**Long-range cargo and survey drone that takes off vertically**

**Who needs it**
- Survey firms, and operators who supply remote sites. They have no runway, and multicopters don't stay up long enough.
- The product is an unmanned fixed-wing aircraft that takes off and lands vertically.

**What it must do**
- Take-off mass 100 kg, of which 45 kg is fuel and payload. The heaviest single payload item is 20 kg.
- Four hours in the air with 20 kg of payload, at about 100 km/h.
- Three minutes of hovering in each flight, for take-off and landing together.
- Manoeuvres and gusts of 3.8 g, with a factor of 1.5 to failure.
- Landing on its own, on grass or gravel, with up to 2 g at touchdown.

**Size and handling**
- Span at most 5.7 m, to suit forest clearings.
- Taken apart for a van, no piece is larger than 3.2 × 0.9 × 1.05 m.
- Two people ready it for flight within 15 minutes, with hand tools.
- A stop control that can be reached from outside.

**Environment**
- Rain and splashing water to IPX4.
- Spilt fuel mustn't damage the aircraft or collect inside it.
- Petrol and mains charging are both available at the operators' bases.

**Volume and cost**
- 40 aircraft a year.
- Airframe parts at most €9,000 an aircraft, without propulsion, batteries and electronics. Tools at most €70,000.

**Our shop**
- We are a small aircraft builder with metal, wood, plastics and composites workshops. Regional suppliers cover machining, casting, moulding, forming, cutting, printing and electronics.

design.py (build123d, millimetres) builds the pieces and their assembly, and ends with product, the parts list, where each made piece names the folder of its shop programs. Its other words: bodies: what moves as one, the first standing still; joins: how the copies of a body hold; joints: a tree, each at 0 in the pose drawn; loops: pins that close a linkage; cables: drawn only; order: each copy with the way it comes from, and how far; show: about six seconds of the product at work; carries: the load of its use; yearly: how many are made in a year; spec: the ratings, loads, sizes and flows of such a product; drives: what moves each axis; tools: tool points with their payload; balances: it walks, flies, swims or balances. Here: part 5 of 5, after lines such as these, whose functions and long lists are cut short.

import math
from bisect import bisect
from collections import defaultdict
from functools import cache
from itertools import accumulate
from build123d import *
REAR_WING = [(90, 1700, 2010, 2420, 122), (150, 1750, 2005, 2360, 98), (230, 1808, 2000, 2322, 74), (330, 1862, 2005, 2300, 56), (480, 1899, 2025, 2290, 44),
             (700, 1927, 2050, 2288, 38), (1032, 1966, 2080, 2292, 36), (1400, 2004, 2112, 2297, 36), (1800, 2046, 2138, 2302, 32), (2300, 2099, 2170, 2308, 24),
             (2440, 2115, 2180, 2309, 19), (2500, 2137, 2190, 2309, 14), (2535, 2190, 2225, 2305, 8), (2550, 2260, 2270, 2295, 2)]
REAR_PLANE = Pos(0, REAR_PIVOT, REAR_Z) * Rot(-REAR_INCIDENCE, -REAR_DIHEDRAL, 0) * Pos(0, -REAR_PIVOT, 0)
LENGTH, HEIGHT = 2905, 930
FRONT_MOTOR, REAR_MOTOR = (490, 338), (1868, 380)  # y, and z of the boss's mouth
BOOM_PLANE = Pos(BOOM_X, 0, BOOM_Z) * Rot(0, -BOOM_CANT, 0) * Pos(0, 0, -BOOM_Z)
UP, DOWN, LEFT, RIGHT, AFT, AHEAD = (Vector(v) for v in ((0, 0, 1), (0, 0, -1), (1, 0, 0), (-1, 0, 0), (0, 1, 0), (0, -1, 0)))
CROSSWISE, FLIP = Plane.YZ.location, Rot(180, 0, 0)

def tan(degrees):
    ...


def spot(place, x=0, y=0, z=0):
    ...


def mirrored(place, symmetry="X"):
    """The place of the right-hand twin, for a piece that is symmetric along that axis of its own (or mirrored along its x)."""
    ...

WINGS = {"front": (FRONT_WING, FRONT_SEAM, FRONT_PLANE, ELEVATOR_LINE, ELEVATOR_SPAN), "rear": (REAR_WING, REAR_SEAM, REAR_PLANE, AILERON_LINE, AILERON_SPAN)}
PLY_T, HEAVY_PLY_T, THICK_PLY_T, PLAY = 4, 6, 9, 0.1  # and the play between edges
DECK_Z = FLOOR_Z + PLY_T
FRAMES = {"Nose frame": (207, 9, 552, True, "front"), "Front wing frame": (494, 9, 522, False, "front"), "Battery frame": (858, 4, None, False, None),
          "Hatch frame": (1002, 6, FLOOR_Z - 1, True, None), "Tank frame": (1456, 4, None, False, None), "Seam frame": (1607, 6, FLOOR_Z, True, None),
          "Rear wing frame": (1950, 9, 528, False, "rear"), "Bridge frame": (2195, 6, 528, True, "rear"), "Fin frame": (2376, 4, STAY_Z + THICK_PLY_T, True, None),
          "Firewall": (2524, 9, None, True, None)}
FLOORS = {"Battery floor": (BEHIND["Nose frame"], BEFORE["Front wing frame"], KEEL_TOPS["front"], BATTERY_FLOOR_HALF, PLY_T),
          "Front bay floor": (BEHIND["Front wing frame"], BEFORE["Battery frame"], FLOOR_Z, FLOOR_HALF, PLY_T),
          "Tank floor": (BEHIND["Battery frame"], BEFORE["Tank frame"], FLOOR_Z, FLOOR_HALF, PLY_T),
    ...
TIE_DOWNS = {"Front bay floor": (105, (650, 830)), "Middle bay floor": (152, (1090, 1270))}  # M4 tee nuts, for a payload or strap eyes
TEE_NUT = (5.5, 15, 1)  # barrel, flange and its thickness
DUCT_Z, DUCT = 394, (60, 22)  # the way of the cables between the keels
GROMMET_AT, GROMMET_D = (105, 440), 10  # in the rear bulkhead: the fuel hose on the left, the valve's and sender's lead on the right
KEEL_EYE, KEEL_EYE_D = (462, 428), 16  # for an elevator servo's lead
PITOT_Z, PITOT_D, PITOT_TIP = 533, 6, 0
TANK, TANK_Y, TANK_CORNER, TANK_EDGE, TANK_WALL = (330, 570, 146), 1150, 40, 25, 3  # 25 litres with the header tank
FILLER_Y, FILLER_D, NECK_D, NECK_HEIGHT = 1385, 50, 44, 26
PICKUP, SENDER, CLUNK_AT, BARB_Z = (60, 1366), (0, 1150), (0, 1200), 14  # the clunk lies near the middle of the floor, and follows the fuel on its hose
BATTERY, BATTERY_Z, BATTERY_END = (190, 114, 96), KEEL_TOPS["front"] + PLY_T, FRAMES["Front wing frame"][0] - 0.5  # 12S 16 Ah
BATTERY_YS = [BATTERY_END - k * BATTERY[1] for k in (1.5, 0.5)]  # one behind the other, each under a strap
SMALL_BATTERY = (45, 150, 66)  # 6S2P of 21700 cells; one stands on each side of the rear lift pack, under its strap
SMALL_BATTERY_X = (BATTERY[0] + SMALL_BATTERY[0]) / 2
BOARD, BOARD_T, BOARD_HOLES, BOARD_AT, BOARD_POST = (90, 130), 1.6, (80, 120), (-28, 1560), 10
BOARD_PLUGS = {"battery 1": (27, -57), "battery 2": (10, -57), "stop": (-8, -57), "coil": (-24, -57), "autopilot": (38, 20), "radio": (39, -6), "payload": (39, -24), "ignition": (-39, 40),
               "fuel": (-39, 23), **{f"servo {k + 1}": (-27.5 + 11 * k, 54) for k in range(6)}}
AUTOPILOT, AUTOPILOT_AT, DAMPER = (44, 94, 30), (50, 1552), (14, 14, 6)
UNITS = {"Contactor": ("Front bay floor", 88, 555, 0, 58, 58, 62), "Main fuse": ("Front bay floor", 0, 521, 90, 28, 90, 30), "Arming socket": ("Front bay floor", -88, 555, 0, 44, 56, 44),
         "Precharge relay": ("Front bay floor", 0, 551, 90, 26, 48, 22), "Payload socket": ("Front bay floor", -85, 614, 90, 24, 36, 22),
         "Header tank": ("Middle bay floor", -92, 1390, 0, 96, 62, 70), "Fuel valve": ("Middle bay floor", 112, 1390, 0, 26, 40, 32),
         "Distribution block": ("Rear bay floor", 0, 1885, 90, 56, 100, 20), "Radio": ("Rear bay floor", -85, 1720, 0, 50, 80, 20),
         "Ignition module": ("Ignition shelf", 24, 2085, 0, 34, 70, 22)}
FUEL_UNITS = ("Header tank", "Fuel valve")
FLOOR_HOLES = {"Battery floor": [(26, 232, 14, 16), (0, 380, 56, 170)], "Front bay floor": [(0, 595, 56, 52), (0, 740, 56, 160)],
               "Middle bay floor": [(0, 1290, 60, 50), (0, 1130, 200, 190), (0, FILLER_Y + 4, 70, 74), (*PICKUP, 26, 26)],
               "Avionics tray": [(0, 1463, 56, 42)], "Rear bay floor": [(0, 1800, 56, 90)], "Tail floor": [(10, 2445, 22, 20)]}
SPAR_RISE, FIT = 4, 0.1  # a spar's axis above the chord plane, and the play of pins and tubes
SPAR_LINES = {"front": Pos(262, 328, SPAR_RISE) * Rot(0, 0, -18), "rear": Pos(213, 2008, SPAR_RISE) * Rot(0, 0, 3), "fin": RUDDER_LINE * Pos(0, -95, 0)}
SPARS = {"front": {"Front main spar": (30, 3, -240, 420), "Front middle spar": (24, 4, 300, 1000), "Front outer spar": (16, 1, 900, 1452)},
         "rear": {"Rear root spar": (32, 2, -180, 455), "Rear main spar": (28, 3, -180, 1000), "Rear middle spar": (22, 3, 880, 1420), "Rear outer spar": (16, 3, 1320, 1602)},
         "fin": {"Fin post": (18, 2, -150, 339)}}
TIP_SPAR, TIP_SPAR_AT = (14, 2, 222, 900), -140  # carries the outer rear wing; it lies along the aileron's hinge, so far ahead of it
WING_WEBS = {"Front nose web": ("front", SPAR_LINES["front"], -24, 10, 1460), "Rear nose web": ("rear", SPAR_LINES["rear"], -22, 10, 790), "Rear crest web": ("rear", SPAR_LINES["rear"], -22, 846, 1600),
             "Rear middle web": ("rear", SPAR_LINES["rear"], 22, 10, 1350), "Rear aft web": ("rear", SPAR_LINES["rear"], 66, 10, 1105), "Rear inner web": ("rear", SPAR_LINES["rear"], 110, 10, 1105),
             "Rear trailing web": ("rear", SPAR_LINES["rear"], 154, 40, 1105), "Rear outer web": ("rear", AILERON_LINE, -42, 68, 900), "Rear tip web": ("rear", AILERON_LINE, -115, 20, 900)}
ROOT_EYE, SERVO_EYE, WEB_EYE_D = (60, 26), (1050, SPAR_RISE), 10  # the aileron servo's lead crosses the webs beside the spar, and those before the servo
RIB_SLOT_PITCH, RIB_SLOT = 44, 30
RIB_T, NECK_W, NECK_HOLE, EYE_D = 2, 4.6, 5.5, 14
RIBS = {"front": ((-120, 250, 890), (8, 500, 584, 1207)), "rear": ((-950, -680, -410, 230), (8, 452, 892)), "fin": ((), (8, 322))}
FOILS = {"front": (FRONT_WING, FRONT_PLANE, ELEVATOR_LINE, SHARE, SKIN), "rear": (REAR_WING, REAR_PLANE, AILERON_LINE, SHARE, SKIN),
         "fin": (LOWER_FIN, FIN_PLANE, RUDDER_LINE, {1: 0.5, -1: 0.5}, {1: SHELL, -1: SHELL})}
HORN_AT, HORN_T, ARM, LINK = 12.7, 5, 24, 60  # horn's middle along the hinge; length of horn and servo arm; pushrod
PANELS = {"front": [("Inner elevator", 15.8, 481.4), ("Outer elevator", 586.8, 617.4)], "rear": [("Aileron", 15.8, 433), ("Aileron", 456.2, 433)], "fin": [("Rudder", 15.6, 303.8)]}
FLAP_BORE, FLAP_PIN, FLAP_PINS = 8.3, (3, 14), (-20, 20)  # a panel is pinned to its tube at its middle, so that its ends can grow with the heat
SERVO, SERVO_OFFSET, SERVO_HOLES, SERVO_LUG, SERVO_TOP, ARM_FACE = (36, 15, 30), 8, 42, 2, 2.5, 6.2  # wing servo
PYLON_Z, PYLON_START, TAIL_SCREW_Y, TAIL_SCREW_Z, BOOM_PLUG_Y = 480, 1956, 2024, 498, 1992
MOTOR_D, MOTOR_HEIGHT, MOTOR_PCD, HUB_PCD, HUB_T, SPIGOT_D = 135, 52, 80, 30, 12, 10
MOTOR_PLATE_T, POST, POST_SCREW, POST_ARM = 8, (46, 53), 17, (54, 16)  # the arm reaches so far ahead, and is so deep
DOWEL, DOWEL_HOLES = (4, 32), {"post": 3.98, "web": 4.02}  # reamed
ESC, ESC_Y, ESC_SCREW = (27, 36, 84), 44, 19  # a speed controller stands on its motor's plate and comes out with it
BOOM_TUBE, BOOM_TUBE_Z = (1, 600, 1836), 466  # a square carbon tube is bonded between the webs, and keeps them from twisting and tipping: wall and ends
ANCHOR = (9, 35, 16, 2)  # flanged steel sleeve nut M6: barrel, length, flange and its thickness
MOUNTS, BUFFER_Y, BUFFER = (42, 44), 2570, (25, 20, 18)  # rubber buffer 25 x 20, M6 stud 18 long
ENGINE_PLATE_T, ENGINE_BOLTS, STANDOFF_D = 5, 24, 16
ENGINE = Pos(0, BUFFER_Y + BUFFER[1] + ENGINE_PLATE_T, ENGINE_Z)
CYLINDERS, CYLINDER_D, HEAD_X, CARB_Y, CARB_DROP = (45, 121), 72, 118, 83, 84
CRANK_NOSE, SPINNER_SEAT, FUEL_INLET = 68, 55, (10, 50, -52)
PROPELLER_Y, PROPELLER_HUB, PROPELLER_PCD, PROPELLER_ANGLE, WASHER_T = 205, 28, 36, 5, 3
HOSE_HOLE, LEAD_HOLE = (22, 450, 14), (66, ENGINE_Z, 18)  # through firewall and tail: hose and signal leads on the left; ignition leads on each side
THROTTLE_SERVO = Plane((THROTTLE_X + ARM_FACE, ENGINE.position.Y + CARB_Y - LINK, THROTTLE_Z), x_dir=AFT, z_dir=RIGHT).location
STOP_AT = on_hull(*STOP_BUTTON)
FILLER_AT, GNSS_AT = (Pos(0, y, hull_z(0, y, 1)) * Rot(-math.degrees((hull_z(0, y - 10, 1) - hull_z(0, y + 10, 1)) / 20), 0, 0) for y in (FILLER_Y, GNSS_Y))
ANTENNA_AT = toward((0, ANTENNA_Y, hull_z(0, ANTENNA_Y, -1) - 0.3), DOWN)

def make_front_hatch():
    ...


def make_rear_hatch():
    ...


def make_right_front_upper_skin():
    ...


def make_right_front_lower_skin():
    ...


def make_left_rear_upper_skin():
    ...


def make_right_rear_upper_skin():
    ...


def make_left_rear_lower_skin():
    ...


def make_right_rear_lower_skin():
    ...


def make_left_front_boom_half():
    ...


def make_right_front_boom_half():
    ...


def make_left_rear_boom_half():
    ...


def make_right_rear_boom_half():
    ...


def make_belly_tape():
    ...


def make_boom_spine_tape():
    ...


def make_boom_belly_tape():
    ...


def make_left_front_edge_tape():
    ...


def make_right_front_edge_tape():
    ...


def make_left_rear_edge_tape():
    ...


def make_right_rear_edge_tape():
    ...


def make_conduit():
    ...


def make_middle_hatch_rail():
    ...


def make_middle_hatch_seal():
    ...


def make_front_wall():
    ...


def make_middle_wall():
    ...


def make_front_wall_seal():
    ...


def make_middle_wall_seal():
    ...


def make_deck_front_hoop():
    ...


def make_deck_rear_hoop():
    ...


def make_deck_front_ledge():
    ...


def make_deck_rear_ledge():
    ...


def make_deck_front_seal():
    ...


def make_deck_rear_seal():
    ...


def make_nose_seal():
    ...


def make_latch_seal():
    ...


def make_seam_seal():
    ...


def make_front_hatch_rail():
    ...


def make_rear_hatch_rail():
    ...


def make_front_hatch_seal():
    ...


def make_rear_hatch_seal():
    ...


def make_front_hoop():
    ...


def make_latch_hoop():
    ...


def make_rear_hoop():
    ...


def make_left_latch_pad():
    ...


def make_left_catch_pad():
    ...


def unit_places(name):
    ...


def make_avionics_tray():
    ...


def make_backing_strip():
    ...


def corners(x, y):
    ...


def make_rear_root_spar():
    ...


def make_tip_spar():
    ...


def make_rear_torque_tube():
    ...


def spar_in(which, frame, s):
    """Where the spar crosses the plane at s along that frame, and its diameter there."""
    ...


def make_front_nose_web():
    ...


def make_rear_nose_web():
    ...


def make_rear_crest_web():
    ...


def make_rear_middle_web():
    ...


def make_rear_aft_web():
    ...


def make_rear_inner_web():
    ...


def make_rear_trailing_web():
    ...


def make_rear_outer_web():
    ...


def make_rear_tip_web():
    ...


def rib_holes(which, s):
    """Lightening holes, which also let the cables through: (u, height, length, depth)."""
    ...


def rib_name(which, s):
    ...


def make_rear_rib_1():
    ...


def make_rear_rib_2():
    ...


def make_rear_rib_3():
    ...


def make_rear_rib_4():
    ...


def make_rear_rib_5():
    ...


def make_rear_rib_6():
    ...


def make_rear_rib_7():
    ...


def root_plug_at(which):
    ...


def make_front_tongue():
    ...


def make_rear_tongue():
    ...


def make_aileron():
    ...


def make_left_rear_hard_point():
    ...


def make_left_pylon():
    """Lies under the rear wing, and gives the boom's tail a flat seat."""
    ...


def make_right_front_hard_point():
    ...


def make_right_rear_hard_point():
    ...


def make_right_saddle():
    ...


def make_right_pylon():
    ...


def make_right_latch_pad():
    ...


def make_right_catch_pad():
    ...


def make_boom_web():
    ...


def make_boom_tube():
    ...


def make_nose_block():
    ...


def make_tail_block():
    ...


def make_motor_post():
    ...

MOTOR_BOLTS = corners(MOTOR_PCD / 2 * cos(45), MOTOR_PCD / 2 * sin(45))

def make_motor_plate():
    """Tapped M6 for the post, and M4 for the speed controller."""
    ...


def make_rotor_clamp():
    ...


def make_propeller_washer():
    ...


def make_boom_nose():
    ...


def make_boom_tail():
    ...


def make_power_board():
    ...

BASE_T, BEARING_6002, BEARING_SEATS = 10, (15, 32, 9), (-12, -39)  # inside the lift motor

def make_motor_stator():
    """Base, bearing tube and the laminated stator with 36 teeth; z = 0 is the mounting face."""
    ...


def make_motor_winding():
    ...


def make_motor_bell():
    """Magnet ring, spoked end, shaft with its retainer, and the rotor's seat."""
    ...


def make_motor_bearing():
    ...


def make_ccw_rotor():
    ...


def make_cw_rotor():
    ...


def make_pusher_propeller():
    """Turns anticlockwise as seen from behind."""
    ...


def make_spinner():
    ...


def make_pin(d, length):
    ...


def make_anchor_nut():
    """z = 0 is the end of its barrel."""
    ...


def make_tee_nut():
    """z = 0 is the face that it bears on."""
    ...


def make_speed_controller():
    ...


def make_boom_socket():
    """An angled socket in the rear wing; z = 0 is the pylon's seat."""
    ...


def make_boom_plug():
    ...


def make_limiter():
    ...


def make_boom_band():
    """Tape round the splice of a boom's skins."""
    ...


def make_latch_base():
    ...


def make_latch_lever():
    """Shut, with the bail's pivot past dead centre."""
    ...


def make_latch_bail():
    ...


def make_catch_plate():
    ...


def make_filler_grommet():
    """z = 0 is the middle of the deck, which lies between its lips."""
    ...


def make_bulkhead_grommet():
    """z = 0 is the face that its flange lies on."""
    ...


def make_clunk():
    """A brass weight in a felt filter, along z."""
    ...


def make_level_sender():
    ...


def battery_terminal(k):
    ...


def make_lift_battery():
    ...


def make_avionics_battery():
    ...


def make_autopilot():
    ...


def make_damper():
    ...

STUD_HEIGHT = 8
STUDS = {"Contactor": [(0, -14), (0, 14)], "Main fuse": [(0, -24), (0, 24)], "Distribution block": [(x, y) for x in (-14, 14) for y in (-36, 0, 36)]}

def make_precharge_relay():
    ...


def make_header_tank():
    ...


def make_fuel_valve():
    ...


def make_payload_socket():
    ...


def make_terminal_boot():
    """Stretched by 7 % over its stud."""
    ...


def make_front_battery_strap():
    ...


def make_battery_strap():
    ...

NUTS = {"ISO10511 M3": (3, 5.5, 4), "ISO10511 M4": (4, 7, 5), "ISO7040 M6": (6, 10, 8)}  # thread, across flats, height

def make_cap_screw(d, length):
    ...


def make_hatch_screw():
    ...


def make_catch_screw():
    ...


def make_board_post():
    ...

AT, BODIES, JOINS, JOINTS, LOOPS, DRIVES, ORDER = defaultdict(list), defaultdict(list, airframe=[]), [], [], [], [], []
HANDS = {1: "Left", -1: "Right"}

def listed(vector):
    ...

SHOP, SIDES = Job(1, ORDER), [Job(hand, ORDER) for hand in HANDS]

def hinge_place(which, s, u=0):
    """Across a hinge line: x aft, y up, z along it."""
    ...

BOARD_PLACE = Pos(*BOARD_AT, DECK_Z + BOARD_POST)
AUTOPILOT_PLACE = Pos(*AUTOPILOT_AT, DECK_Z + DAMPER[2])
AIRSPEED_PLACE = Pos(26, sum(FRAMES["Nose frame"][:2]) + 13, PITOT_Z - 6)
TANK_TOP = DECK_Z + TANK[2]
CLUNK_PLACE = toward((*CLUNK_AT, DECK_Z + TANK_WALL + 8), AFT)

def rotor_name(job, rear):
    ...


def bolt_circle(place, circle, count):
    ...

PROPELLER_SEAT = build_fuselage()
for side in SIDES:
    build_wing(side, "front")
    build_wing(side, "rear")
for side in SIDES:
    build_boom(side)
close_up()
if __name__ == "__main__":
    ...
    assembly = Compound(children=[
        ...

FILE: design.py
        *[place * make_rear_rib_1() for place in AT["Rear rib 1"]],  # Rear rib 1
        *[place * make_rear_rib_2() for place in AT["Rear rib 2"]],  # Rear rib 2
        *[place * make_rear_rib_3() for place in AT["Rear rib 3"]],  # Rear rib 3
        *[place * make_left_rear_hard_point() for place in AT["Left rear hard point"]],  # Left rear hard point
        *[place * make_rear_rib_4() for place in AT["Rear rib 4"]],  # Rear rib 4
        *[place * make_rear_rib_5() for place in AT["Rear rib 5"]],  # Rear rib 5
        *[place * make_rear_rib_6() for place in AT["Rear rib 6"]],  # Rear rib 6
        *[place * make_rear_rib_7() for place in AT["Rear rib 7"]],  # Rear rib 7
        *[place * make_tip_spar() for place in AT["Tip spar"]],  # Tip spar
        *[place * make_aileron() for place in AT["Aileron"]],  # Aileron
        *[place * make_rear_torque_tube() for place in AT["Rear torque tube"]],  # Rear torque tube
        *[place * make_left_rear_lower_skin() for place in AT["Left rear lower skin"]],  # Left rear lower skin
        *[place * make_left_pylon() for place in AT["Left pylon"]],  # Left pylon
        *[place * make_limiter() for place in AT["Limiter"]],  # Limiter
        *[place * make_boom_socket() for place in AT["Boom socket"]],  # Boom socket
        *[place * make_left_rear_upper_skin() for place in AT["Left rear upper skin"]],  # Left rear upper skin
        *[place * make_right_front_hard_point() for place in AT["Right front hard point"]],  # Right front hard point
        *[place * make_right_front_lower_skin() for place in AT["Right front lower skin"]],  # Right front lower skin
        *[place * make_right_front_upper_skin() for place in AT["Right front upper skin"]],  # Right front upper skin
        *[place * make_right_saddle() for place in AT["Right saddle"]],  # Right saddle
        *[place * make_right_rear_hard_point() for place in AT["Right rear hard point"]],  # Right rear hard point
        *[place * make_right_rear_lower_skin() for place in AT["Right rear lower skin"]],  # Right rear lower skin
        *[place * make_right_pylon() for place in AT["Right pylon"]],  # Right pylon
        *[place * make_right_rear_upper_skin() for place in AT["Right rear upper skin"]],  # Right rear upper skin
        *[place * make_boom_web() for place in AT["Boom web"]],  # Boom web
        *[place * make_nose_block() for place in AT["Nose block"]],  # Nose block
        *[place * make_tail_block() for place in AT["Tail block"]],  # Tail block
        *[place * make_motor_post() for place in AT["Motor post"]],  # Motor post
        *[place * make_cap_screw(4, 40) for place in AT["Screw M4x40"]],  # Screw M4x40
        *[place * make_left_front_boom_half() for place in AT["Left front boom half"]],  # Left front boom half
        *[place * make_right_front_boom_half() for place in AT["Right front boom half"]],  # Right front boom half
        *[place * make_left_rear_boom_half() for place in AT["Left rear boom half"]],  # Left rear boom half
        *[place * make_right_rear_boom_half() for place in AT["Right rear boom half"]],  # Right rear boom half
        *[place * make_boom_nose() for place in AT["Boom nose"]],  # Boom nose
        *[place * make_boom_tail() for place in AT["Boom tail"]],  # Boom tail
        *[place * make_boom_plug() for place in AT["Boom plug"]],  # Boom plug
        *[place * make_boom_band() for place in AT["Boom band"]],  # Boom band
        *[place * make_motor_stator() for place in AT["Motor stator"]],  # Motor stator
        *[place * make_motor_bell() for place in AT["Motor bell"]],  # Motor bell
        *[place * make_motor_winding() for place in AT["Motor winding"]],  # Motor winding
        *[place * make_motor_bearing() for place in AT["Motor bearing"]],  # Motor bearing
        *[place * make_motor_plate() for place in AT["Motor plate"]],  # Motor plate
        *[place * make_cap_screw(6, 16) for place in AT["Screw M6x16"]],  # Screw M6x16
        *[place * make_speed_controller() for place in AT["Speed controller"]],  # Speed controller
        *[place * make_cap_screw(4, 10) for place in AT["Screw M4x10"]],  # Screw M4x10
        *[place * make_cap_screw(6, 60) for place in AT["Screw M6x60"]],  # Screw M6x60
        *[place * make_cap_screw(6, 30) for place in AT["Screw M6x30"]],  # Screw M6x30
        *[place * make_cap_screw(6, 35) for place in AT["Screw M6x35"]],  # Screw M6x35
        *[place * make_cap_screw(8, 30) for place in AT["Screw M8x30"]],  # Screw M8x30
        *[place * make_ccw_rotor() for place in AT["CCW rotor"]],  # CCW rotor
        *[place * make_rotor_clamp() for place in AT["Rotor clamp"]],  # Rotor clamp
        *[place * make_cap_screw(4, 25) for place in AT["Screw M4x25"]],  # Screw M4x25
        *[place * make_cw_rotor() for place in AT["CW rotor"]],  # CW rotor
        *[place * make_pusher_propeller() for place in AT["Pusher propeller"]],  # Pusher propeller
        *[place * make_propeller_washer() for place in AT["Propeller washer"]],  # Propeller washer
        *[place * make_cap_screw(5, 40) for place in AT["Screw M5x40"]],  # Screw M5x40
        *[place * make_spinner() for place in AT["Spinner"]],  # Spinner
        *[place * make_cap_screw(5, 30) for place in AT["Screw M5x30"]],  # Screw M5x30
        *[place * make_avionics_tray() for place in AT["Avionics tray"]],  # Avionics tray
        *[place * make_board_post() for place in AT["Board post"]],  # Board post
        *[place * make_power_board() for place in AT["Power board"]],  # Power board
        *[place * make_damper() for place in AT["Damper"]],  # Damper
        *[place * make_autopilot() for place in AT["Autopilot"]],  # Autopilot
        *[place * make_lift_battery() for place in AT["Lift battery"]],  # Lift battery
        *[place * make_avionics_battery() for place in AT["Avionics battery"]],  # Avionics battery
        *[place * make_front_battery_strap() for place in AT["Front battery strap"]],  # Front battery strap
        *[place * make_battery_strap() for place in AT["Battery strap"]],  # Battery strap
        *[place * make_front_hatch() for place in AT["Front hatch"]],  # Front hatch
        *[place * make_front_hoop() for place in AT["Front hoop"]],  # Front hoop
        *[place * make_latch_hoop() for place in AT["Latch hoop"]],  # Latch hoop
        *[place * make_front_hatch_rail() for place in AT["Front hatch rail"]],  # Front hatch rail
        *[place * make_front_hatch_seal() for place in AT["Front hatch seal"]],  # Front hatch seal
        *[place * make_nose_seal() for place in AT["Nose seal"]],  # Nose seal
        *[place * make_latch_seal() for place in AT["Latch seal"]],  # Latch seal
        *[place * make_rear_hatch() for place in AT["Rear hatch"]],  # Rear hatch
        *[place * make_rear_hoop() for place in AT["Rear hoop"]],  # Rear hoop
        *[place * make_rear_hatch_rail() for place in AT["Rear hatch rail"]],  # Rear hatch rail
        *[place * make_rear_hatch_seal() for place in AT["Rear hatch seal"]],  # Rear hatch seal
        *[place * make_seam_seal() for place in AT["Seam seal"]],  # Seam seal
        *[place * make_hatch_screw() for place in AT["Hatch screw"]],  # Hatch screw
        *[place * make_left_catch_pad() for place in AT["Left catch pad"]],  # Left catch pad
        *[place * make_catch_plate() for place in AT["Catch plate"]],  # Catch plate
        *[place * make_catch_screw() for place in AT["Catch screw"]],  # Catch screw
        *[place * make_left_latch_pad() for place in AT["Left latch pad"]],  # Left latch pad
        *[place * make_latch_base() for place in AT["Latch base"]],  # Latch base
        *[place * make_latch_lever() for place in AT["Latch lever"]],  # Latch lever
        *[place * make_latch_bail() for place in AT["Latch bail"]],  # Latch bail
        *[place * make_right_catch_pad() for place in AT["Right catch pad"]],  # Right catch pad
        *[place * make_right_latch_pad() for place in AT["Right latch pad"]],  # Right latch pad
        *[place * make_conduit() for place in AT["Conduit"]],  # Conduit
        *[place * make_tee_nut() for place in AT["Tee nut"]],  # Tee nut
        *[place * make_terminal_boot() for place in AT["Terminal boot"]],  # Terminal boot
        *[place * make_precharge_relay() for place in AT["Precharge relay"]],  # Precharge relay
        *[place * make_payload_socket() for place in AT["Payload socket"]],  # Payload socket
        *[place * make_bulkhead_grommet() for place in AT["Bulkhead grommet"]],  # Bulkhead grommet
        *[place * make_front_tongue() for place in AT["Front tongue"]],  # Front tongue
        *[place * make_rear_tongue() for place in AT["Rear tongue"]],  # Rear tongue
        *[place * make_deck_front_ledge() for place in AT["Deck front ledge"]],  # Deck front ledge
        *[place * make_deck_rear_ledge() for place in AT["Deck rear ledge"]],  # Deck rear ledge
        *[place * make_clunk() for place in AT["Clunk"]],  # Clunk
        *[place * make_level_sender() for place in AT["Level sender"]],  # Level sender
        *[place * make_header_tank() for place in AT["Header tank"]],  # Header tank
        *[place * make_fuel_valve() for place in AT["Fuel valve"]],  # Fuel valve
        *[place * make_backing_strip() for place in AT["Backing strip"]],  # Backing strip
        *[place * make_belly_tape() for place in AT["Belly tape"]],  # Belly tape
        *[place * make_rear_root_spar() for place in AT["Rear root spar"]],  # Rear root spar
        *[place * make_front_nose_web() for place in AT["Front nose web"]],  # Front nose web
        *[place * make_rear_nose_web() for place in AT["Rear nose web"]],  # Rear nose web
        *[place * make_rear_crest_web() for place in AT["Rear crest web"]],  # Rear crest web
        *[place * make_rear_middle_web() for place in AT["Rear middle web"]],  # Rear middle web
        *[place * make_rear_aft_web() for place in AT["Rear aft web"]],  # Rear aft web
        *[place * make_rear_inner_web() for place in AT["Rear inner web"]],  # Rear inner web
        *[place * make_rear_trailing_web() for place in AT["Rear trailing web"]],  # Rear trailing web
        *[place * make_rear_outer_web() for place in AT["Rear outer web"]],  # Rear outer web
        *[place * make_rear_tip_web() for place in AT["Rear tip web"]],  # Rear tip web
        *[place * make_anchor_nut() for place in AT["Anchor nut"]],  # Anchor nut
        *[place * make_left_front_edge_tape() for place in AT["Left front edge tape"]],  # Left front edge tape
        *[place * make_left_rear_edge_tape() for place in AT["Left rear edge tape"]],  # Left rear edge tape
        *[place * make_right_front_edge_tape() for place in AT["Right front edge tape"]],  # Right front edge tape
        *[place * make_right_rear_edge_tape() for place in AT["Right rear edge tape"]],  # Right rear edge tape
        *[place * make_boom_tube() for place in AT["Boom tube"]],  # Boom tube
        *[place * make_boom_spine_tape() for place in AT["Boom spine tape"]],  # Boom spine tape
        *[place * make_boom_belly_tape() for place in AT["Boom belly tape"]],  # Boom belly tape
        *[place * make_deck_front_hoop() for place in AT["Deck front hoop"]],  # Deck front hoop
        *[place * make_deck_rear_hoop() for place in AT["Deck rear hoop"]],  # Deck rear hoop
        *[place * make_middle_wall() for place in AT["Middle wall"]],  # Middle wall
        *[place * make_middle_hatch_rail() for place in AT["Middle hatch rail"]],  # Middle hatch rail
        *[place * make_middle_hatch_seal() for place in AT["Middle hatch seal"]],  # Middle hatch seal
        *[place * make_middle_wall_seal() for place in AT["Middle wall seal"]],  # Middle wall seal
        *[place * make_deck_front_seal() for place in AT["Deck front seal"]],  # Deck front seal
        *[place * make_deck_rear_seal() for place in AT["Deck rear seal"]],  # Deck rear seal
        *[place * make_filler_grommet() for place in AT["Filler grommet"]],  # Filler grommet
        *[place * make_front_wall() for place in AT["Front wall"]],  # Front wall
        *[place * make_front_wall_seal() for place in AT["Front wall seal"]],  # Front wall seal
        *[place * make_pin(*FLAP_PIN) for place in AT["Flap pin"]],  # Flap pin
        *[place * make_pin(*DOWEL) for place in AT["Dowel"]],  # Dowel
        *[place * make_cap_screw(4, 8) for place in AT["Screw M4x8"]],  # Screw M4x8
        *[place * make_cap_screw(4, 20) for place in AT["Screw M4x20"]],  # Screw M4x20
        *[place * make_cap_screw(6, 25) for place in AT["Screw M6x25"]],  # Screw M6x25
    ])


# ---------------------------------------------------------------- the product
PAINT, BLACK = "#b6c7d6 paint", "black paint"


def made(material, finish, *names):
    return {name: {"folder": name.lower().replace(" ", "_"), "material": material, "finish": finish} for name in names}


def handed(*names):
    return [f"{hand} {name}" for name in names for hand in HANDS.values()]


def bought(what, material, finish, grams, **more):
    return {"bought": what, "material": material, "finish": finish, "grams": grams, **more}


def carbon(d, wall, start, end):
    grams = round(1.55e-3 * math.pi * wall * (d - wall) * (end - start))
    return bought(f"roll-wrapped carbon tube {d} x {d - 2 * wall}, ground, {end - start} long", "carbon fibre", "#24282e plastic", grams)


def thread(d, pitch, start, end, male=False):
    return {"male": male, "d": d, "pitch": pitch, "from": listed(start), "to": listed(end)}


def ending(*words):
    return [name for name in AT if name.endswith(words)]


MOTOR = "brushless outrunner motor 135 x 52, 24S, 55 rpm/V, 11 kW peak, with a fan in its bell and a Hall sensor for parking"
ENGINE_NAME = "flat-four two-stroke petrol motor 222 cc, 16 kW at 7500 rpm, with carburettor and silencers"
SERVO_NAME = "sealed digital wing servo 36 x 15 x 30, 18 to 32 V, 1.5 A peak, 3 N m, steel gears, with arm"
LATCH_NAME, ARMING = "toggle latch 60 mm, stainless", "touch-proof service disconnect 150 V DC, 350 A, 700 A for 30 s"
ALLOY, STEEL, NYLON = "aluminium", "steel", "PA6"
PIECES = {
    # the skins round the fuel bay, its vents and the filler are polyester, which petrol doesn't crack; the tail's are polycarbonate, for the engine's heat
    **made("PET", PAINT, "Front hatch", "Middle deck", "Rear hatch", *handed("front side")),
    **made("PC", PAINT, "Nose deck", *handed("rear side", "fin shell"), *ending(" half")),
    **made("ABS", PAINT, *ending(" skin")),
    **made("plywood", "birch", *FRAMES, *FLOORS, "Keel", "Sill rail", "Post stay", "Battery stop", *WING_WEBS, *ending(" hoop", " wall", " ledge", "hatch rail", "root rib", "stub rib")),
    **made("foam", "black rubber", *ending(" seal")),
    **made("PA12", PAINT, "Boom nose", "Boom tail", *handed("saddle", "pylon", "latch pad", "catch pad")),
    **made("PA12", "dark grey plastic", "Fin shoe", "Hatch bridge", "Tray block", "Cover pad", *ending("hard point")),
    **made("aluminium 6061-T6", "aluminium", *ending(" sleeve", "torque tube", "lock plate", " tongue", " spacer", " standoff"), "Nose block", "Tail block", "Motor post", "Backing strip", "Horn", "Boom web",
           "Throttle bracket", "Engine plate", "Leg plate", "Motor plate", "Propeller washer", *(rib_name(which, s) for which, rows in RIBS.items() for s in sum(rows, ()))),
    **made("aluminium 6061-T6", "black anodised aluminium", "Rotor clamp"),
    **made("PC", PAINT, *(panel for rows in PANELS.values() for panel, *_ in rows)),
    **{name: {**piece, "flexible": True} for name, piece in made("PC", PAINT, "Servo cover").items()},  # its screws draw it to the skin's curve; it is drawn flat
    **made("aluminium 7075-T6", "aluminium", "Fin post"),
    **made("PVC", "grey plastic", "Conduit"),
    **made("aluminium 7075-T6", BLACK, "Leg bow"),
    **made("HDPE", "white plastic", "Tank"),
    **made("FR4", "green", "Power board"),
    **{name: carbon(*size) for name, size in {**SPARS["front"], **SPARS["rear"], "Tip spar": TIP_SPAR}.items()},
    "Boom tube": bought("square carbon tube 28 x 28 x 1, 1236 long", "carbon fibre", "#24282e plastic", 200),
    **{name: bought("woven glass tape 25 wide, laid in epoxy", "fabric", "#eeeeea plastic", 18, flexible=True) for name in ending(" tape")},
    "Motor stator": bought(MOTOR, ALLOY, BLACK, 640, threads=[thread(6, 1, (x, y, 0), (x, y, -BASE_T)) for x, y in MOTOR_BOLTS]),
    "Motor winding": bought(MOTOR, "copper", "copper", 330),
    "Motor bearing": bought(MOTOR, STEEL, "steel", 30),
    "Motor bell": bought(MOTOR, ALLOY, BLACK, 520, threads=[thread(4, 0.7, p.position, spot(p, z=11)) for p in bolt_circle(Pos(0, 0, -MOTOR_HEIGHT), HUB_PCD, 4)]),
    "CCW rotor": bought("carbon rotor 40 x 13 inch, counter-clockwise", "carbon fibre", "#24282e paint", 240),
    "CW rotor": bought("carbon rotor 40 x 13 inch, clockwise", "carbon fibre", "#24282e paint", 240),
    "Speed controller": bought("brushless speed controller 24S, 120 V, 150 A, potted in a finned case, with plugs", ALLOY, BLACK, 280),
    "Crankcase": bought(ENGINE_NAME, ALLOY, "aluminium", 4300, threads=[thread(6, 1, (x, 0, z), (x, 10, z)) for x, z in corners(ENGINE_BOLTS, ENGINE_BOLTS)]),
    "Crankshaft": bought(ENGINE_NAME, STEEL, "steel", 640, threads=[thread(5, 0.8, (0, 0, CRANK_NOSE), (0, 0, CRANK_NOSE - 16)),
                                                                  *(thread(5, 0.8, p.position, spot(p, z=-12)) for p in bolt_circle(Pos(), PROPELLER_PCD, 6))]),
    "Throttle lever": bought(ENGINE_NAME, STEEL, "steel", 14, threads=[thread(3, 0.5, (0, -ARM, 0), (0, -ARM, -3.9))]),
    "Intake": bought(ENGINE_NAME, ALLOY, "aluminium", 12),
    "Silencer": bought(ENGINE_NAME, STEEL, "#5a4034 paint", 400),
    "Plug cap": bought(ENGINE_NAME, STEEL, "steel", 30),
    "Pusher propeller": bought("laminated beech pusher propeller 30 x 16 inch", "beech", "#5a2c12 paint", 400),
    "Spinner": bought("aluminium spinner 62 mm", ALLOY, "aluminium", 60),
    "Buffer": bought("rubber buffer 25 x 20, M6 stud and M6 hole, 55 Shore A", "rubber", "black rubber", 24,
                     threads=[thread(6, 1, (0, 0, 0), (0, 0, -BUFFER[2]), True), thread(6, 1, (0, 0, BUFFER[1]), (0, 0, BUFFER[1] - 6))]),
    "Ignition module": bought("twin-spark CDI ignition module 8 V 1 A, with tachometer output", ALLOY, "aluminium", 170),
    "Servo case": bought(SERVO_NAME, ALLOY, BLACK, 44),
    "Servo arm": bought(SERVO_NAME, ALLOY, "aluminium", 4, threads=[thread(3, 0.5, (0, -ARM, ARM_FACE), (0, -ARM, SERVO_TOP + 0.1))]),
    "Pushrod": bought("M3 pushrod with two eyes, 60 long", STEEL, "steel", 8),
    "Pivot screw": bought("shoulder screw 4 x 6, M3", STEEL, "steel", 1.6, threads=[thread(3, 0.5, (0, 0, 0), (0, 0, -3.5), True)]),
    "Hinge bush": bought("flanged plain bush 8 x 10 x 5.5, flange 15, plastic", "filled pa6 with solid lubricant", "dark grey plastic", 0.4),
    "Horn pin": {"bought": "ISO2338 2x12"},
    "Flap pin": {"bought": "ISO2338 3x14"},
    "Dowel": {"bought": "ISO2338 4x32"},
    "Anchor nut": bought("flanged steel sleeve nut M6, barrel 9 x 33, flange 16", STEEL, "zinc steel", 12, threads=[thread(6, 1, (0, 0, 0), (0, 0, -ANCHOR[1]))]),
    "Tee nut": bought("pronged tee nut M4, for 4 mm plywood", STEEL, "zinc steel", 1.7, threads=[thread(4, 0.7, (0, 0, PLY_T - 0.2), (0, 0, -TEE_NUT[2]))]),
    "Signal socket": bought("keyed blind-mate socket, 6 poles, 5 A", NYLON, "black plastic", 9),
    "Signal plug": bought("keyed blind-mate plug, 6 poles, 5 A", NYLON, "black plastic", 9),
    "Power socket": bought("keyed blind-mate socket 150 V, two 8 mm contacts 180 A, 300 A for 30 s, and 10 signal poles", NYLON, "black plastic", 50),
    "Power plug": bought("keyed blind-mate plug 150 V, two 8 mm contacts 180 A, 300 A for 30 s, and 10 signal poles", NYLON, "black plastic", 50),
    "Boom socket": bought("angled keyed power socket 150 V, two 8 mm contacts 180 A, 300 A for 30 s, and 4 signal poles", NYLON, "black plastic", 38),
    "Boom plug": bought("keyed power plug 150 V with floating insert, two 8 mm contacts 180 A, 300 A for 30 s, and 4 signal poles", NYLON, "black plastic", 46),
    "Limiter": bought("flanged steel compression limiter 8.4 x 12 x 18, flange 18 x 1.5", STEEL, "zinc steel", 10),
    "Hose bush": bought("flanged rubber cable sleeve 14 x 11 x 44", "rubber NBR", "black rubber", 3.5),
    "Lead bush": bought("flanged rubber cable sleeve 18 x 15 x 44", "rubber NBR", "black rubber", 4.5),
    "Boom band": bought("glass-cloth tape 100 wide, laid in epoxy", "fabric", "#eeeeea plastic", 14, flexible=True),
    "Foot": bought("rubber edge shoe for 8 mm plate, 70 long", "rubber", "black rubber", 9),
    "Latch base": bought(LATCH_NAME, "stainless steel 304", "blackened steel", 10),
    "Latch lever": bought(LATCH_NAME, "stainless steel 304", "blackened steel", 8),
    "Latch bail": bought(LATCH_NAME, "stainless steel 304", "blackened steel", 3),
    "Catch plate": bought("catch plate for toggle latch", "stainless steel 304", "blackened steel", 3),
    "Pitot tube": bought("pitot-static probe 6 x 225", ALLOY, BLACK, 16),
    "Airspeed sensor": bought("differential pressure airspeed sensor 5 V", "ABS", "black plastic", 12),
    "GNSS antenna": bought("GNSS receiver and compass puck 56 mm, 5 V", "ABS", "black plastic", 55),
    "Rod antenna": bought("900 MHz rod antenna", "ABS", "black plastic", 30),

    "Radio": bought("telemetry and control radio 900 MHz, 5 V 1 A", ALLOY, BLACK, 95),
    "Autopilot": bought("autopilot with triple inertial unit and barometer, 5 V", ALLOY, "#d2691e paint", 110),
    "Damper": bought("self-adhesive silicone damper pad 14 x 14 x 6", "silicone", "dark grey plastic", 1.3),
    "Stop button": bought("latching stop button 16 mm, normally closed, 24 V 3 A", "stainless steel 304", "steel", 18),
    "Lift battery": bought("lithium polymer pack 12S 16 Ah, 44.4 V, 25 C, 50 C for 10 s, with protection and thermistor", "lithium polymer", "#2a4d8f plastic", 4300),
    "Avionics battery": bought("lithium-ion pack 6S2P 11.6 Ah, 21.6 V, 24 A, with protection and thermistor", "lithium ion", "#2a4d8f plastic", 920),
    "Contactor": bought("sealed contactor 150 V DC, 350 A, 700 A for 30 s, 24 V coil", NYLON, "black plastic", 330),
    "Precharge relay": bought("sealed precharge relay 150 V DC 10 A, 24 V coil, with 47 ohm 25 W resistor", ALLOY, "aluminium", 60),
    "Terminal boot": bought("insulating boot for an M8 stud and its lug", "silicone", "black rubber", 1.2),
    "Payload socket": bought("keyed payload socket, 4 poles, 5 A, on a foot", NYLON, "black plastic", 18),
    "Main fuse": bought("slow fuse 150 V DC 300 A in its covered holder", NYLON, "black plastic", 90),
    "Distribution block": bought("two-pole bus bar block 150 V, 350 A, 700 A for 30 s, with current and voltage sensor", NYLON, "black plastic", 210),
    "Arming socket": bought(ARMING, NYLON, "black plastic", 110),
    "Arming plug": bought(ARMING, NYLON, "red plastic", 55),
    "Filler": bought("fuel filler neck 44 mm with hose bead and vented cap", ALLOY, BLACK, 60),
    "Filler grommet": bought("rubber grommet 44 x 50", "rubber NBR", "black rubber", 7),
    "Bulkhead grommet": bought("flanged rubber grommet 6 x 10 x 5", "rubber NBR", "black rubber", 1),
    "Header tank": bought("air-trap header tank 0.4 litres, with filter", NYLON, "white plastic", 70),
    "Fuel valve": bought("sealed solenoid valve for petrol, normally closed, 8 V 2 W", ALLOY, "aluminium", 55),
    "Level sender": bought("capacitive fuel level probe 140 long, 5 V", ALLOY, "aluminium", 25),
    "Clunk": bought("felt clunk 16 mm", "brass", "brass", 22),
    "Filler hose": bought("fuel filler hose 44 mm bore", "rubber NBR", "black rubber", 80),
    "Hose clip": bought("worm-drive hose clip 40 to 60 mm", "stainless steel 304", "steel", 15),
    "Fuel pickup": bought("barbed tank elbow for 3 mm hose", "brass", "brass", 24),
    "Tank bush": bought("fuel tank bush 12 x 8, for a wall of 3", "rubber NBR", "black rubber", 2),
    **{name: bought(f"webbing strap 25 wide with cam buckle, {length} long", "fabric", "black plastic", grams, flexible=True)
       for name, length, grams in (("Tank strap", 1000, 48), ("Battery strap", 900, 45), ("Front battery strap", 900, 45))},
    "Board post": bought("hexagon standoff M3 x 10, tapped through", "brass", "brass", 1.7, threads=[thread(3, 0.5, (0, 0, 0), (0, 0, BOARD_POST))]),
    "Hatch screw": {"bought": "ISO7380 M4x8"},
    "Tapping screw": {"bought": "TAPPING 2.9x9.5"},
    "Catch screw": {"bought": "TAPPING 2.9x6.5"},
    "Washer": {"bought": "ISO7089 M6"},
    **{name: {"bought": name.replace(word, standard)} for name in AT
       for word, standard in (("Screw", "ISO4762"), ("Insert", "INSERT"), ("Lock nut", "ISO10511")) if name.startswith(word + " M")},
    "Lock nut M6": bought("full-height nylon-insert nut M6, ISO 7040, class 10", STEEL, "zinc steel", 3, threads=[thread(6, 1, (0, 0, 0), (0, 0, NUTS["ISO7040 M6"][2]))]),
}
CABLES, RED, DARK, SIGNAL = [], "red rubber", "black rubber", "grey rubber"


def cable(d, finish, *corners, job=SHOP, tight=False):
    """Straight runs from corner to corner, with round bends."""
    points = [Vector(c) for c in corners]
    legs = [b - a for a, b in zip(points, points[1:])]
    room = [leg.length * (0.9 if k in (0, len(legs) - 1) else 0.48) for k, leg in enumerate(legs)]
    through = [(points[0], legs[0])]
    for k, (a, b) in enumerate(zip(legs, legs[1:])):
        back = min((4 - tight) * d * tan(a.get_angle(b) / 2) + 3 * (not tight), room[k], room[k + 1])
        through += [(points[k + 1] - a.normalized() * back, a), (points[k + 1] + b.normalized() * back, b)]
    CABLES.append({"d": d, "finish": finish, "through": [["airframe", job.own(at), job.own(way.normalized())] for at, way in [*through, (points[-1], legs[-1])]]})


def rising(at, z):
    """A lead leaves its terminal upward, to that height."""
    at = Vector(at)
    return [at, Vector(at.X, at.Y, z)]


def stud(name, k, z):
    return rising(spot(unit_places(name)[0], *STUDS[name][k], UNITS[name][6] + STUD_HEIGHT), z)


def unit_top(name, x, y, z):
    return rising(spot(unit_places(name)[0], x, y, UNITS[name][6]), z)


def header(name, z):
    return rising(spot(BOARD_PLACE, *BOARD_PLUGS[name], BOARD_T), z)


def pole(rear, k, y):
    """A lift pack's lead runs aft to y; the front pack's pass outside the rear one's terminals."""
    at = battery_terminal(k) + Vector(0, BATTERY_YS[rear], BATTERY_Z)
    way = [at] if rear else [at, at + AFT * 20, at + Vector(k * 23, 75, 0)]
    return [*way, Vector(way[-1].X, y, at.Z)]


def root_lead(which, x, y, way):
    """Into the socket in the fuselage (way -1), or out of the plug in the wing (1)."""
    place = WINGS[which][2] * root_plug_at(which) * CROSSWISE
    return [spot(place, x, y, z) for z in ((-60, -24) if way < 0 else (22, 40))]


def through_ribs(which, side, shift=0):
    """By the holes ahead of the spar (-1) or behind it (1), in the ribs inboard of the hinge."""
    points = []
    for s in (s for s in RIBS[which][0] if s < 0):
        spar = spar_in(which, FOILS[which][2], s)[0].X
        u, v, *_ = min(rib_holes(which, s), key=lambda hole: abs(hole[0] - spar - RIB_SLOT_PITCH * side))
        points.append(spot(hinge_place(which, s), u + shift, v))
    return points


def servo_lead(place):
    return [spot(place, SERVO_OFFSET, 0, SERVO_TOP - SERVO[2] - run) for run in (18, 0)]


def wire_lift():
    """Both packs in series over the arming plug; fuse and contactor lie in the plus lead, and the precharge relay across the contactor."""
    socket = lambda y: spot(unit_places("Arming socket")[0], UNITS["Arming socket"][4] / 2, y, 34)
    well, duct = FLOOR_HOLES["Front bay floor"][0][1] - 16, lambda x, end, z: [(x, well, DUCT_Z), (x, end, DUCT_Z), (x, end, z)]
    cable(10, RED, *pole(1, -1, 530), *stud("Main fuse", 1, 520)[::-1])
    cable(10, RED, *stud("Main fuse", 0, 530), *stud("Contactor", 0, 530)[::-1])
    cable(10, RED, *pole(0, -1, socket(-7).Y), socket(-7) + LEFT * 50, socket(-7))
    cable(10, DARK, *pole(1, 1, socket(9).Y), socket(9) + LEFT * 66, socket(9))
    cable(10, RED, *stud("Contactor", 1, 535), (8, well, 535), *duct(8, 1795, 500), *stud("Distribution block", 1, 500)[::-1])
    cable(10, DARK, *pole(0, 1, well), (-8, well, BATTERY_Z + battery_terminal(1).Z), *duct(-8, 1785, 520), *stud("Distribution block", 4, 520)[::-1])
    for k in (0, 1):
        cable(3, RED, *unit_top("Precharge relay", 14 * k - 7, -20, 508), *stud("Contactor", k, 508)[::-1])
    for job in SIDES:
        boom = lambda *points: [spot(BOOM_PLANE, *p) for p in points]
        (front_y, front_z), (rear_y, rear_z) = ((y + ESC_Y, z + MOTOR_PLATE_T + ESC[2]) for y, z in (FRONT_MOTOR, REAR_MOTOR))
        for k, finish in ((-1, RED), (1, DARK)):
            cable(7, finish, *stud("Distribution block", 3 * (k > 0), 495), *root_lead("rear", 5 * k, -3, -1), job=job)
        # through the ribs these run in a braided sleeve
        for k, d, finish in ((-1, 7, RED), (0, 3, SIGNAL), (1, 7, DARK)):
            cable(d, finish, *root_lead("rear", 6 * k, -3, 1), *through_ribs("rear", -1, 6 * k), *boom((-45, BOOM_PLUG_Y + 4 + 6 * k, 506), (-12, BOOM_PLUG_Y + 4 + 6 * k, 504)), job=job)
        # these leads have a hand's length of slack, so that a motor can be lowered and unplugged; it is not drawn
        for x, d, finish in ((-8, 6, RED), (8, 6, DARK), (0, 3, SIGNAL)):
            cable(d, finish, *boom((x, BOOM_PLUG_Y - 14, rear_z - 7), (x, rear_y + ESC[1] / 2, rear_z - 7)), job=job)
            way = ((BOOM_PLUG_Y - 14, PYLON_Z - 4), (REAR_MOTOR[0] + 15, PYLON_Z - 4), (BOOM_TUBE[2] - 10, BOOM_TUBE_Z), (front_y, BOOM_TUBE_Z), (front_y, front_z))
            cable(d, finish, *boom(*((x, y, z) for y, z in way)), job=job)
        for y, z in (FRONT_MOTOR, REAR_MOTOR):
            cable(8, DARK, *boom((0, y + ESC_Y + 12, z + MOTOR_PLATE_T), (0, y + ESC_Y + 12, z)), job=job)  # three phases and the Hall sensor in one sleeve


def wire_controls():
    hole, pilot = FLOOR_HOLES["Avionics tray"][0][1] + 9, lambda y, z: rising(spot(AUTOPILOT_PLACE, 0, y, AUTOPILOT[2] if abs(y) < 19 else 14), z)[::-1]
    radio = lambda y, z: rising(spot(unit_places("Radio")[0], 0, y, UNITS["Radio"][6]), z)
    aftward = lambda x, z, end: [(x, 1660, z), (x, 1832, z), (x, 1832, DUCT_Z + 4), (x, end, DUCT_Z + 4)]
    module = lambda x, y, z: rising(spot(unit_places("Ignition module")[0], x, y, UNITS["Ignition module"][6]), z)
    top, well = BATTERY_Z + SMALL_BATTERY[2] - 15, FLOOR_HOLES["Front bay floor"][0][1] - 4
    for k, x, pack in ((1, 20, SMALL_BATTERY_X), (2, -20, -SMALL_BATTERY_X)):
        cable(5, RED, (pack, BATTERY_END, top), (pack, well, top), (x, well, top), (x, well, 396), (x, hole + 4, 396), (x, hole + 4, 466 + 7 * k), *header(f"battery {k}", 466 + 7 * k)[::-1])
    cable(3, RED, *(spot(mirrored(STOP_AT), z=z) for z in (-30, -70)), (-12, 190, 462), (-12, 240, 462), (-20, 360, 440), (-20, 470, 388), (-20, hole + 5, 388), (-20, hole + 5, 460), *header("stop", 460)[::-1])
    cable(3, RED, *header("coil", 452), (-25, hole, 452), (-25, hole, 390), (-25, well + 6, 390), (-25, well + 6, 440), (45, well + 6, 445), spot(unit_places("Contactor")[0], -20.5, 20.5, 26))
    cable(3, RED, spot(unit_places("Contactor")[0], -29, 0, 14), (45, UNITS["Contactor"][2], DECK_Z + 14), spot(unit_places("Precharge relay")[0], 4, -24, 14))  # the coil lead's second pair
    cable(4, SIGNAL, *header("payload", 486), (25, hole, 486), (25, hole, 398), (25, well + 21, 398), (25, well + 21, 456), (-30, well + 21, 456), spot(unit_places("Payload socket")[0], 0, -18, 11))
    cable(5, SIGNAL, *header("autopilot", 465), *pilot(30, 465))
    cable(3, SIGNAL, *header("radio", 458), *radio(-25, 458)[::-1])
    cable(3, DARK, *radio(25, 465), *rising(spot(ANTENNA_AT, z=-12), 465)[::-1])
    cable(3, SIGNAL, spot(GNSS_AT, z=-10), *pilot(-10, 500))
    cable(3, SIGNAL, *rising(spot(unit_places("Distribution block")[0], 0, 46, UNITS["Distribution block"][6]), 476), (-30, 1660, 476), *pilot(40, 476))
    cable(3, SIGNAL, *pilot(-35, 460)[::-1], (20, hole, 460), (20, hole, 388), (20, 470, 388), (15, 370, 440), *rising(spot(AIRSPEED_PLACE, 0, 3), 440)[::-1])
    tube_end = sum(FRAMES["Nose frame"][:2]) + 12
    cable(4, "clear", (0, tube_end, PITOT_Z), (0, tube_end + 30, PITOT_Z), (4, tube_end + 30, 572), *rising(spot(AIRSPEED_PLACE, 0, 0, 12), 572)[::-1])
    x, z, _ = HOSE_HOLE
    cable(3, SIGNAL, *header("servo 5", 450), *aftward(-4, 450, 2290), (-28, 2345, 495), (-28, 2410, 495), (-28, 2430, 452), (8, 2445, 445), (8, 2445, 405),
          *servo_lead(hinge_place("fin", RIBS["fin"][1][0] + RIB_T / 2, -LINK)))
    cable(3, SIGNAL, *header("servo 6", 454), *aftward(4, 454, 2290), (27, 2345, 490), (27, 2410, 490), (27, 2450, z + 3), (x - 2, 2500, z + 3), (x - 2, 2604, z + 3), (34, 2616, 440), *servo_lead(THROTTLE_SERVO))
    for k, job in enumerate(SIDES):
        flip = lambda points: [job.own(Vector(p)) for p in points]
        cable(3, SIGNAL, *header(f"servo {k + 1}", 480 + 5 * k), *flip([(15, hole, 480 + 5 * k), (15, hole, 398), (15, KEEL_EYE[0], 398), (15, *KEEL_EYE), (80, *KEEL_EYE), *root_lead("front", 0, 0, -1)]))
        cable(5, SIGNAL, *header(f"servo {k + 3}", 490 + 6 * k), *flip([(95, 1670, 490 + 6 * k), (95, 1900, 505), *root_lead("rear", 0, 6, -1)]))
        cable(3, RED, *header("ignition", 462 + 4 * k), *flip([*aftward(16, 462 + 4 * k, 2160), (16, 2160, 582), *module(0, -15, 582)[::-1]]))
        eyes = lambda eye, *ends: [spot(REAR_PLANE * SPAR_LINES["rear"], eye[0], aft, eye[1] - SPAR_RISE) for aft in ends]
        for which, over_spar, to_servo in (("front", [], []), ("rear", eyes(ROOT_EYE, -45, 44), eyes(SERVO_EYE, 44, 138))):
            cable(3, SIGNAL, *root_lead(which, 0, 5 * bool(over_spar), 1), *over_spar, *through_ribs(which, 1), *to_servo, *servo_lead(hinge_place(which, RIBS[which][1][0] + RIB_T / 2, -LINK)), job=job)
        cap = lambda *points: [spot(ENGINE, HEAD_X + 12, *p) for p in points]
        way = lambda up: [(44, 2200, 568 + up), (58, 2378, 530 + up), *((LEAD_HOLE[0], y, LEAD_HOLE[1] + up) for y in (2470, BUFFER_Y + 18))]
        cable(6, DARK, *module(8, 26, 575), *way(-3.5), *cap((-7, -3), (CYLINDERS[0] - 9, 0)), job=job)
        cable(6, DARK, *module(8, 12, 582), *way(3.5), *cap((-7, 12), (30, 28), (CYLINDERS[1] - 26, 28), (CYLINDERS[1] - 6, 6)), job=job)
    sensor = module(-10, 0, 565)
    cable(3, SIGNAL, *sensor, *(SIDES[1].own(p) for p in sensor[::-1]))  # both modules share the crank's Hall sensor
    cable(3, SIGNAL, *sensor, (14, 2230, 560), (32, 2370, 498), (32, 2415, 498), (32, 2455, z + 3), (x + 2, 2500, z + 3), (x + 2, 2605, z + 3), spot(ENGINE, 30, 50, -46),
          spot(ENGINE, 30, 150, -46), spot(ENGINE, 0, 180, -44), spot(ENGINE, 0, 180, -22))
    cable(3, SIGNAL, *pilot(23, 484)[::-1], *aftward(22, 484, 2025), (22, 2025, 572), *module(-2, -28, 572)[::-1])  # engine speed, from the left module's tachometer output


def wire_fuel():
    """Clunk, pickup, header tank, valve and carburettor."""
    header_tank, valve = (unit_places(name)[0] for name in FUEL_UNITS)
    (x, z, _), (side, low), behind, hose = HOSE_HOLE, GROMMET_AT, TANK_Y + TANK[1] / 2 + 3.5, "yellow rubber"
    clunk = spot(CLUNK_PLACE, z=26)
    cable(6, hose, clunk, clunk + AFT * 80, (*PICKUP, 450), (*PICKUP, TANK_TOP - 24))
    barb = Vector(PICKUP[0], PICKUP[1] + 18, TANK_TOP + BARB_Z)
    cable(6, hose, barb, barb + AFT * 22, (45, 1432, 620), (-15, 1432, 630), spot(header_tank, 48, 22, 58))
    cable(6, hose, spot(header_tank, 48, -20, 24), (-24, 1346, 596), (112, 1340, 596), spot(valve, 0, -20, 24))
    # from the valve one unbroken length runs low along the left side, under all terminals, to the carburettor
    cable(6, hose, spot(valve, 0, 20, 24), (112, behind, 596), (side, behind, low), (side, 1880, low), (88, 1940, 462), (88, 2215, 462), (45, 2365, 497), (24, 2410, 497), (24, 2450, z - 2.5),
          (x, 2500, z - 2.5), (x, 2600, z - 2.5), spot(ENGINE * Pos(FUEL_INLET), y=-18), spot(ENGINE * Pos(FUEL_INLET)), tight=True)
    # one sheath has the leads of valve and sender, and the wire that bonds filler and sender to the board's ground
    fork = (-20, behind + 6, 590)
    cable(5, SIGNAL, *header("fuel", 462), (-side, 1520, 462), (-side, 1490, low), (-side, behind, low), (-side, behind, 590), fork, tight=True)
    cable(3, SIGNAL, fork, (90, behind + 6, 616), *unit_top("Fuel valve", 0, 0, 622)[::-1])
    cable(3, SIGNAL, fork, (-36, 1420, 576), (-39, 1330, 574), (-39, 1240, 574), (SENDER[0], SENDER[1] + 30, 571), (SENDER[0], SENDER[1] + 11, TANK_TOP + 4))
    cable(2, "green rubber", fork, (0, 1440, 660), FILLER_AT.position + Vector(0, 45, -9), FILLER_AT.position + Vector(0, NECK_D / 2, -9))


wire_lift()
wire_controls()
wire_fuel()
FLOOR_RATINGS = {"Front bay floor": 22, "Middle bay floor": 15, "Tank floor": 18}  # kg, each by itself
FULL_LOAD = {"Front bay floor": 20, "Middle bay floor": 7, "Tank floor": 18}  # kg
LOAD_SPANS = {name: TIE_DOWNS[name][1] if name == "Front bay floor" else FLOORS[name][:2] for name in FULL_LOAD}  # the front bay's load stands behind the switchgear
ROTORS = [rotor_name(job, rear) for job in SIDES for rear in (0, 1)]


def moves(seconds, turns, pusher, elevator, aileron, rudder, throttle):
    return {"move": {**{name: 360 * turns for name in ROTORS}, "pusher": 360 * pusher, "left elevator": elevator, "right elevator": elevator,
                     "left aileron": aileron, "right aileron": aileron, "rudder": rudder, "throttle": throttle}, "seconds": seconds, "steady": True}


product = {
    "name": "Tandem-wing VTOL drone, 100 kg",
    "yearly": 40,
    "pieces": PIECES,
    "bodies": dict(BODIES),
    "joins": JOINS,
    "joints": JOINTS,
    "loops": LOOPS,
    "drives": DRIVES,
    "balances": True,  # it flies
    # The rated 45 kg are 18 of fuel and 27 of payload. With this shop's materials it weighs 64 kg dry, leads included, and not 55
    # The neutral point lies at y = 1285 in cruise. The centre of gravity is ahead of it with any load, and needs no ballast: y = 1240 dry, 1220 with fuel, 1130 with the full load below.
    "tools": [{"on": f"{name}-1", "at": [0, sum(LOAD_SPANS[name]) / 2, FLOORS[name][2] + PLY_T], "payload_kg": kg} for name, kg in FULL_LOAD.items()],
    "carries": [{"on": [f"{name}-1"], "newtons": round(9.81 * kg)} for name, kg in FLOOR_RATINGS.items()],
    # Lift rail: two 12S packs in series, 89 V (101 V full); 215 A in hover (245 A at 109 kg) for three minutes, and 500 A for seconds.
    #   Arming plug, contactor and bus bar bear 350 A (700 A for 30 s) behind a slow 300 A fuse, on 25 mm2 leads.
    #   Each side takes half, on 16 mm2 through the rear wing's and the boom's plug (180 A, 300 A for 30 s),
    #   to two 150 A speed controllers, each on 10 mm2 and with a lead of three phases and Hall sensor to its motor.
    #   Arming: with the stop button in, the plug goes in without current and the hatch is shut. The button is released from ahead of the nose.
    #   From afar the autopilot then shuts the precharge relay (47 ohm), and the contactor once the bus bar's sensor reads 95 % of the packs' voltage.
    # Avionics rail: two 6S packs of 11.6 Ah, 22 V, each over its own 12 A fuse and diode to the power board; the autopilot reads both, and lands if one fails.
    #   3.5 A with all servos working (five hours on 80 % of the charge), 1 A more for a payload, 12 A for a moment.
    #   22 V, a 2 A fuse each: five surface servos (headers servo 1 to 5; 3 and 4 also carry the speed controllers' signals) and the throttle servo (servo 6).
    #   22 V, a 3 A fuse: the payload socket, which has the CAN bus too.
    #   8 V, 2.3 A, from a converter of its own and over the ignition relay: both ignition modules and the fuel valve.
    #   5 V, 2.2 A: autopilot, radio and level sender; satellite receiver, airspeed sensor, the bus bar's sensor and the left ignition module's tachometer lead hang on the autopilot.
    #   Stop chain, 22 V, a 2 A fuse: the stop button feeds the coils of contactor, precharge relay and ignition relay, each switched by the autopilot.
    "cables": CABLES,
    "order": ORDER,
    "show": [moves(1.5, 3, 0, 0, 0, 0, 0), moves(1.2, 6, 3, 20, 0, 0, 75), moves(1, 6, 6, -20, 20, 20, 75), moves(1, 6, 9, 0, -20, -20, 40), moves(1.5, 9, 10, 0, 0, 0, 0)],
    "spec": {"size": [2 * REAR_WING[-1][0], None, HEIGHT],  # LENGTH runs from nose to spinner, and the front wing's tips reach further ahead
             "grams": 55000,  # 100 kg at take-off, less 45 kg of fuel and payload
             "loads": [{"on": f"Motor bell-{k + 1}", "newtons": 450, "way": [0, 0, 1]} for k in range(len(ROTORS))],  # a rotor's peak thrust
             "volts": 89,  # direct current from the two lift packs
             "hot": {"Crankcase-1": 180, "Silencer-1": 350, "Silencer-2": 350}},  # cylinder heads and exhaust, an estimate
}
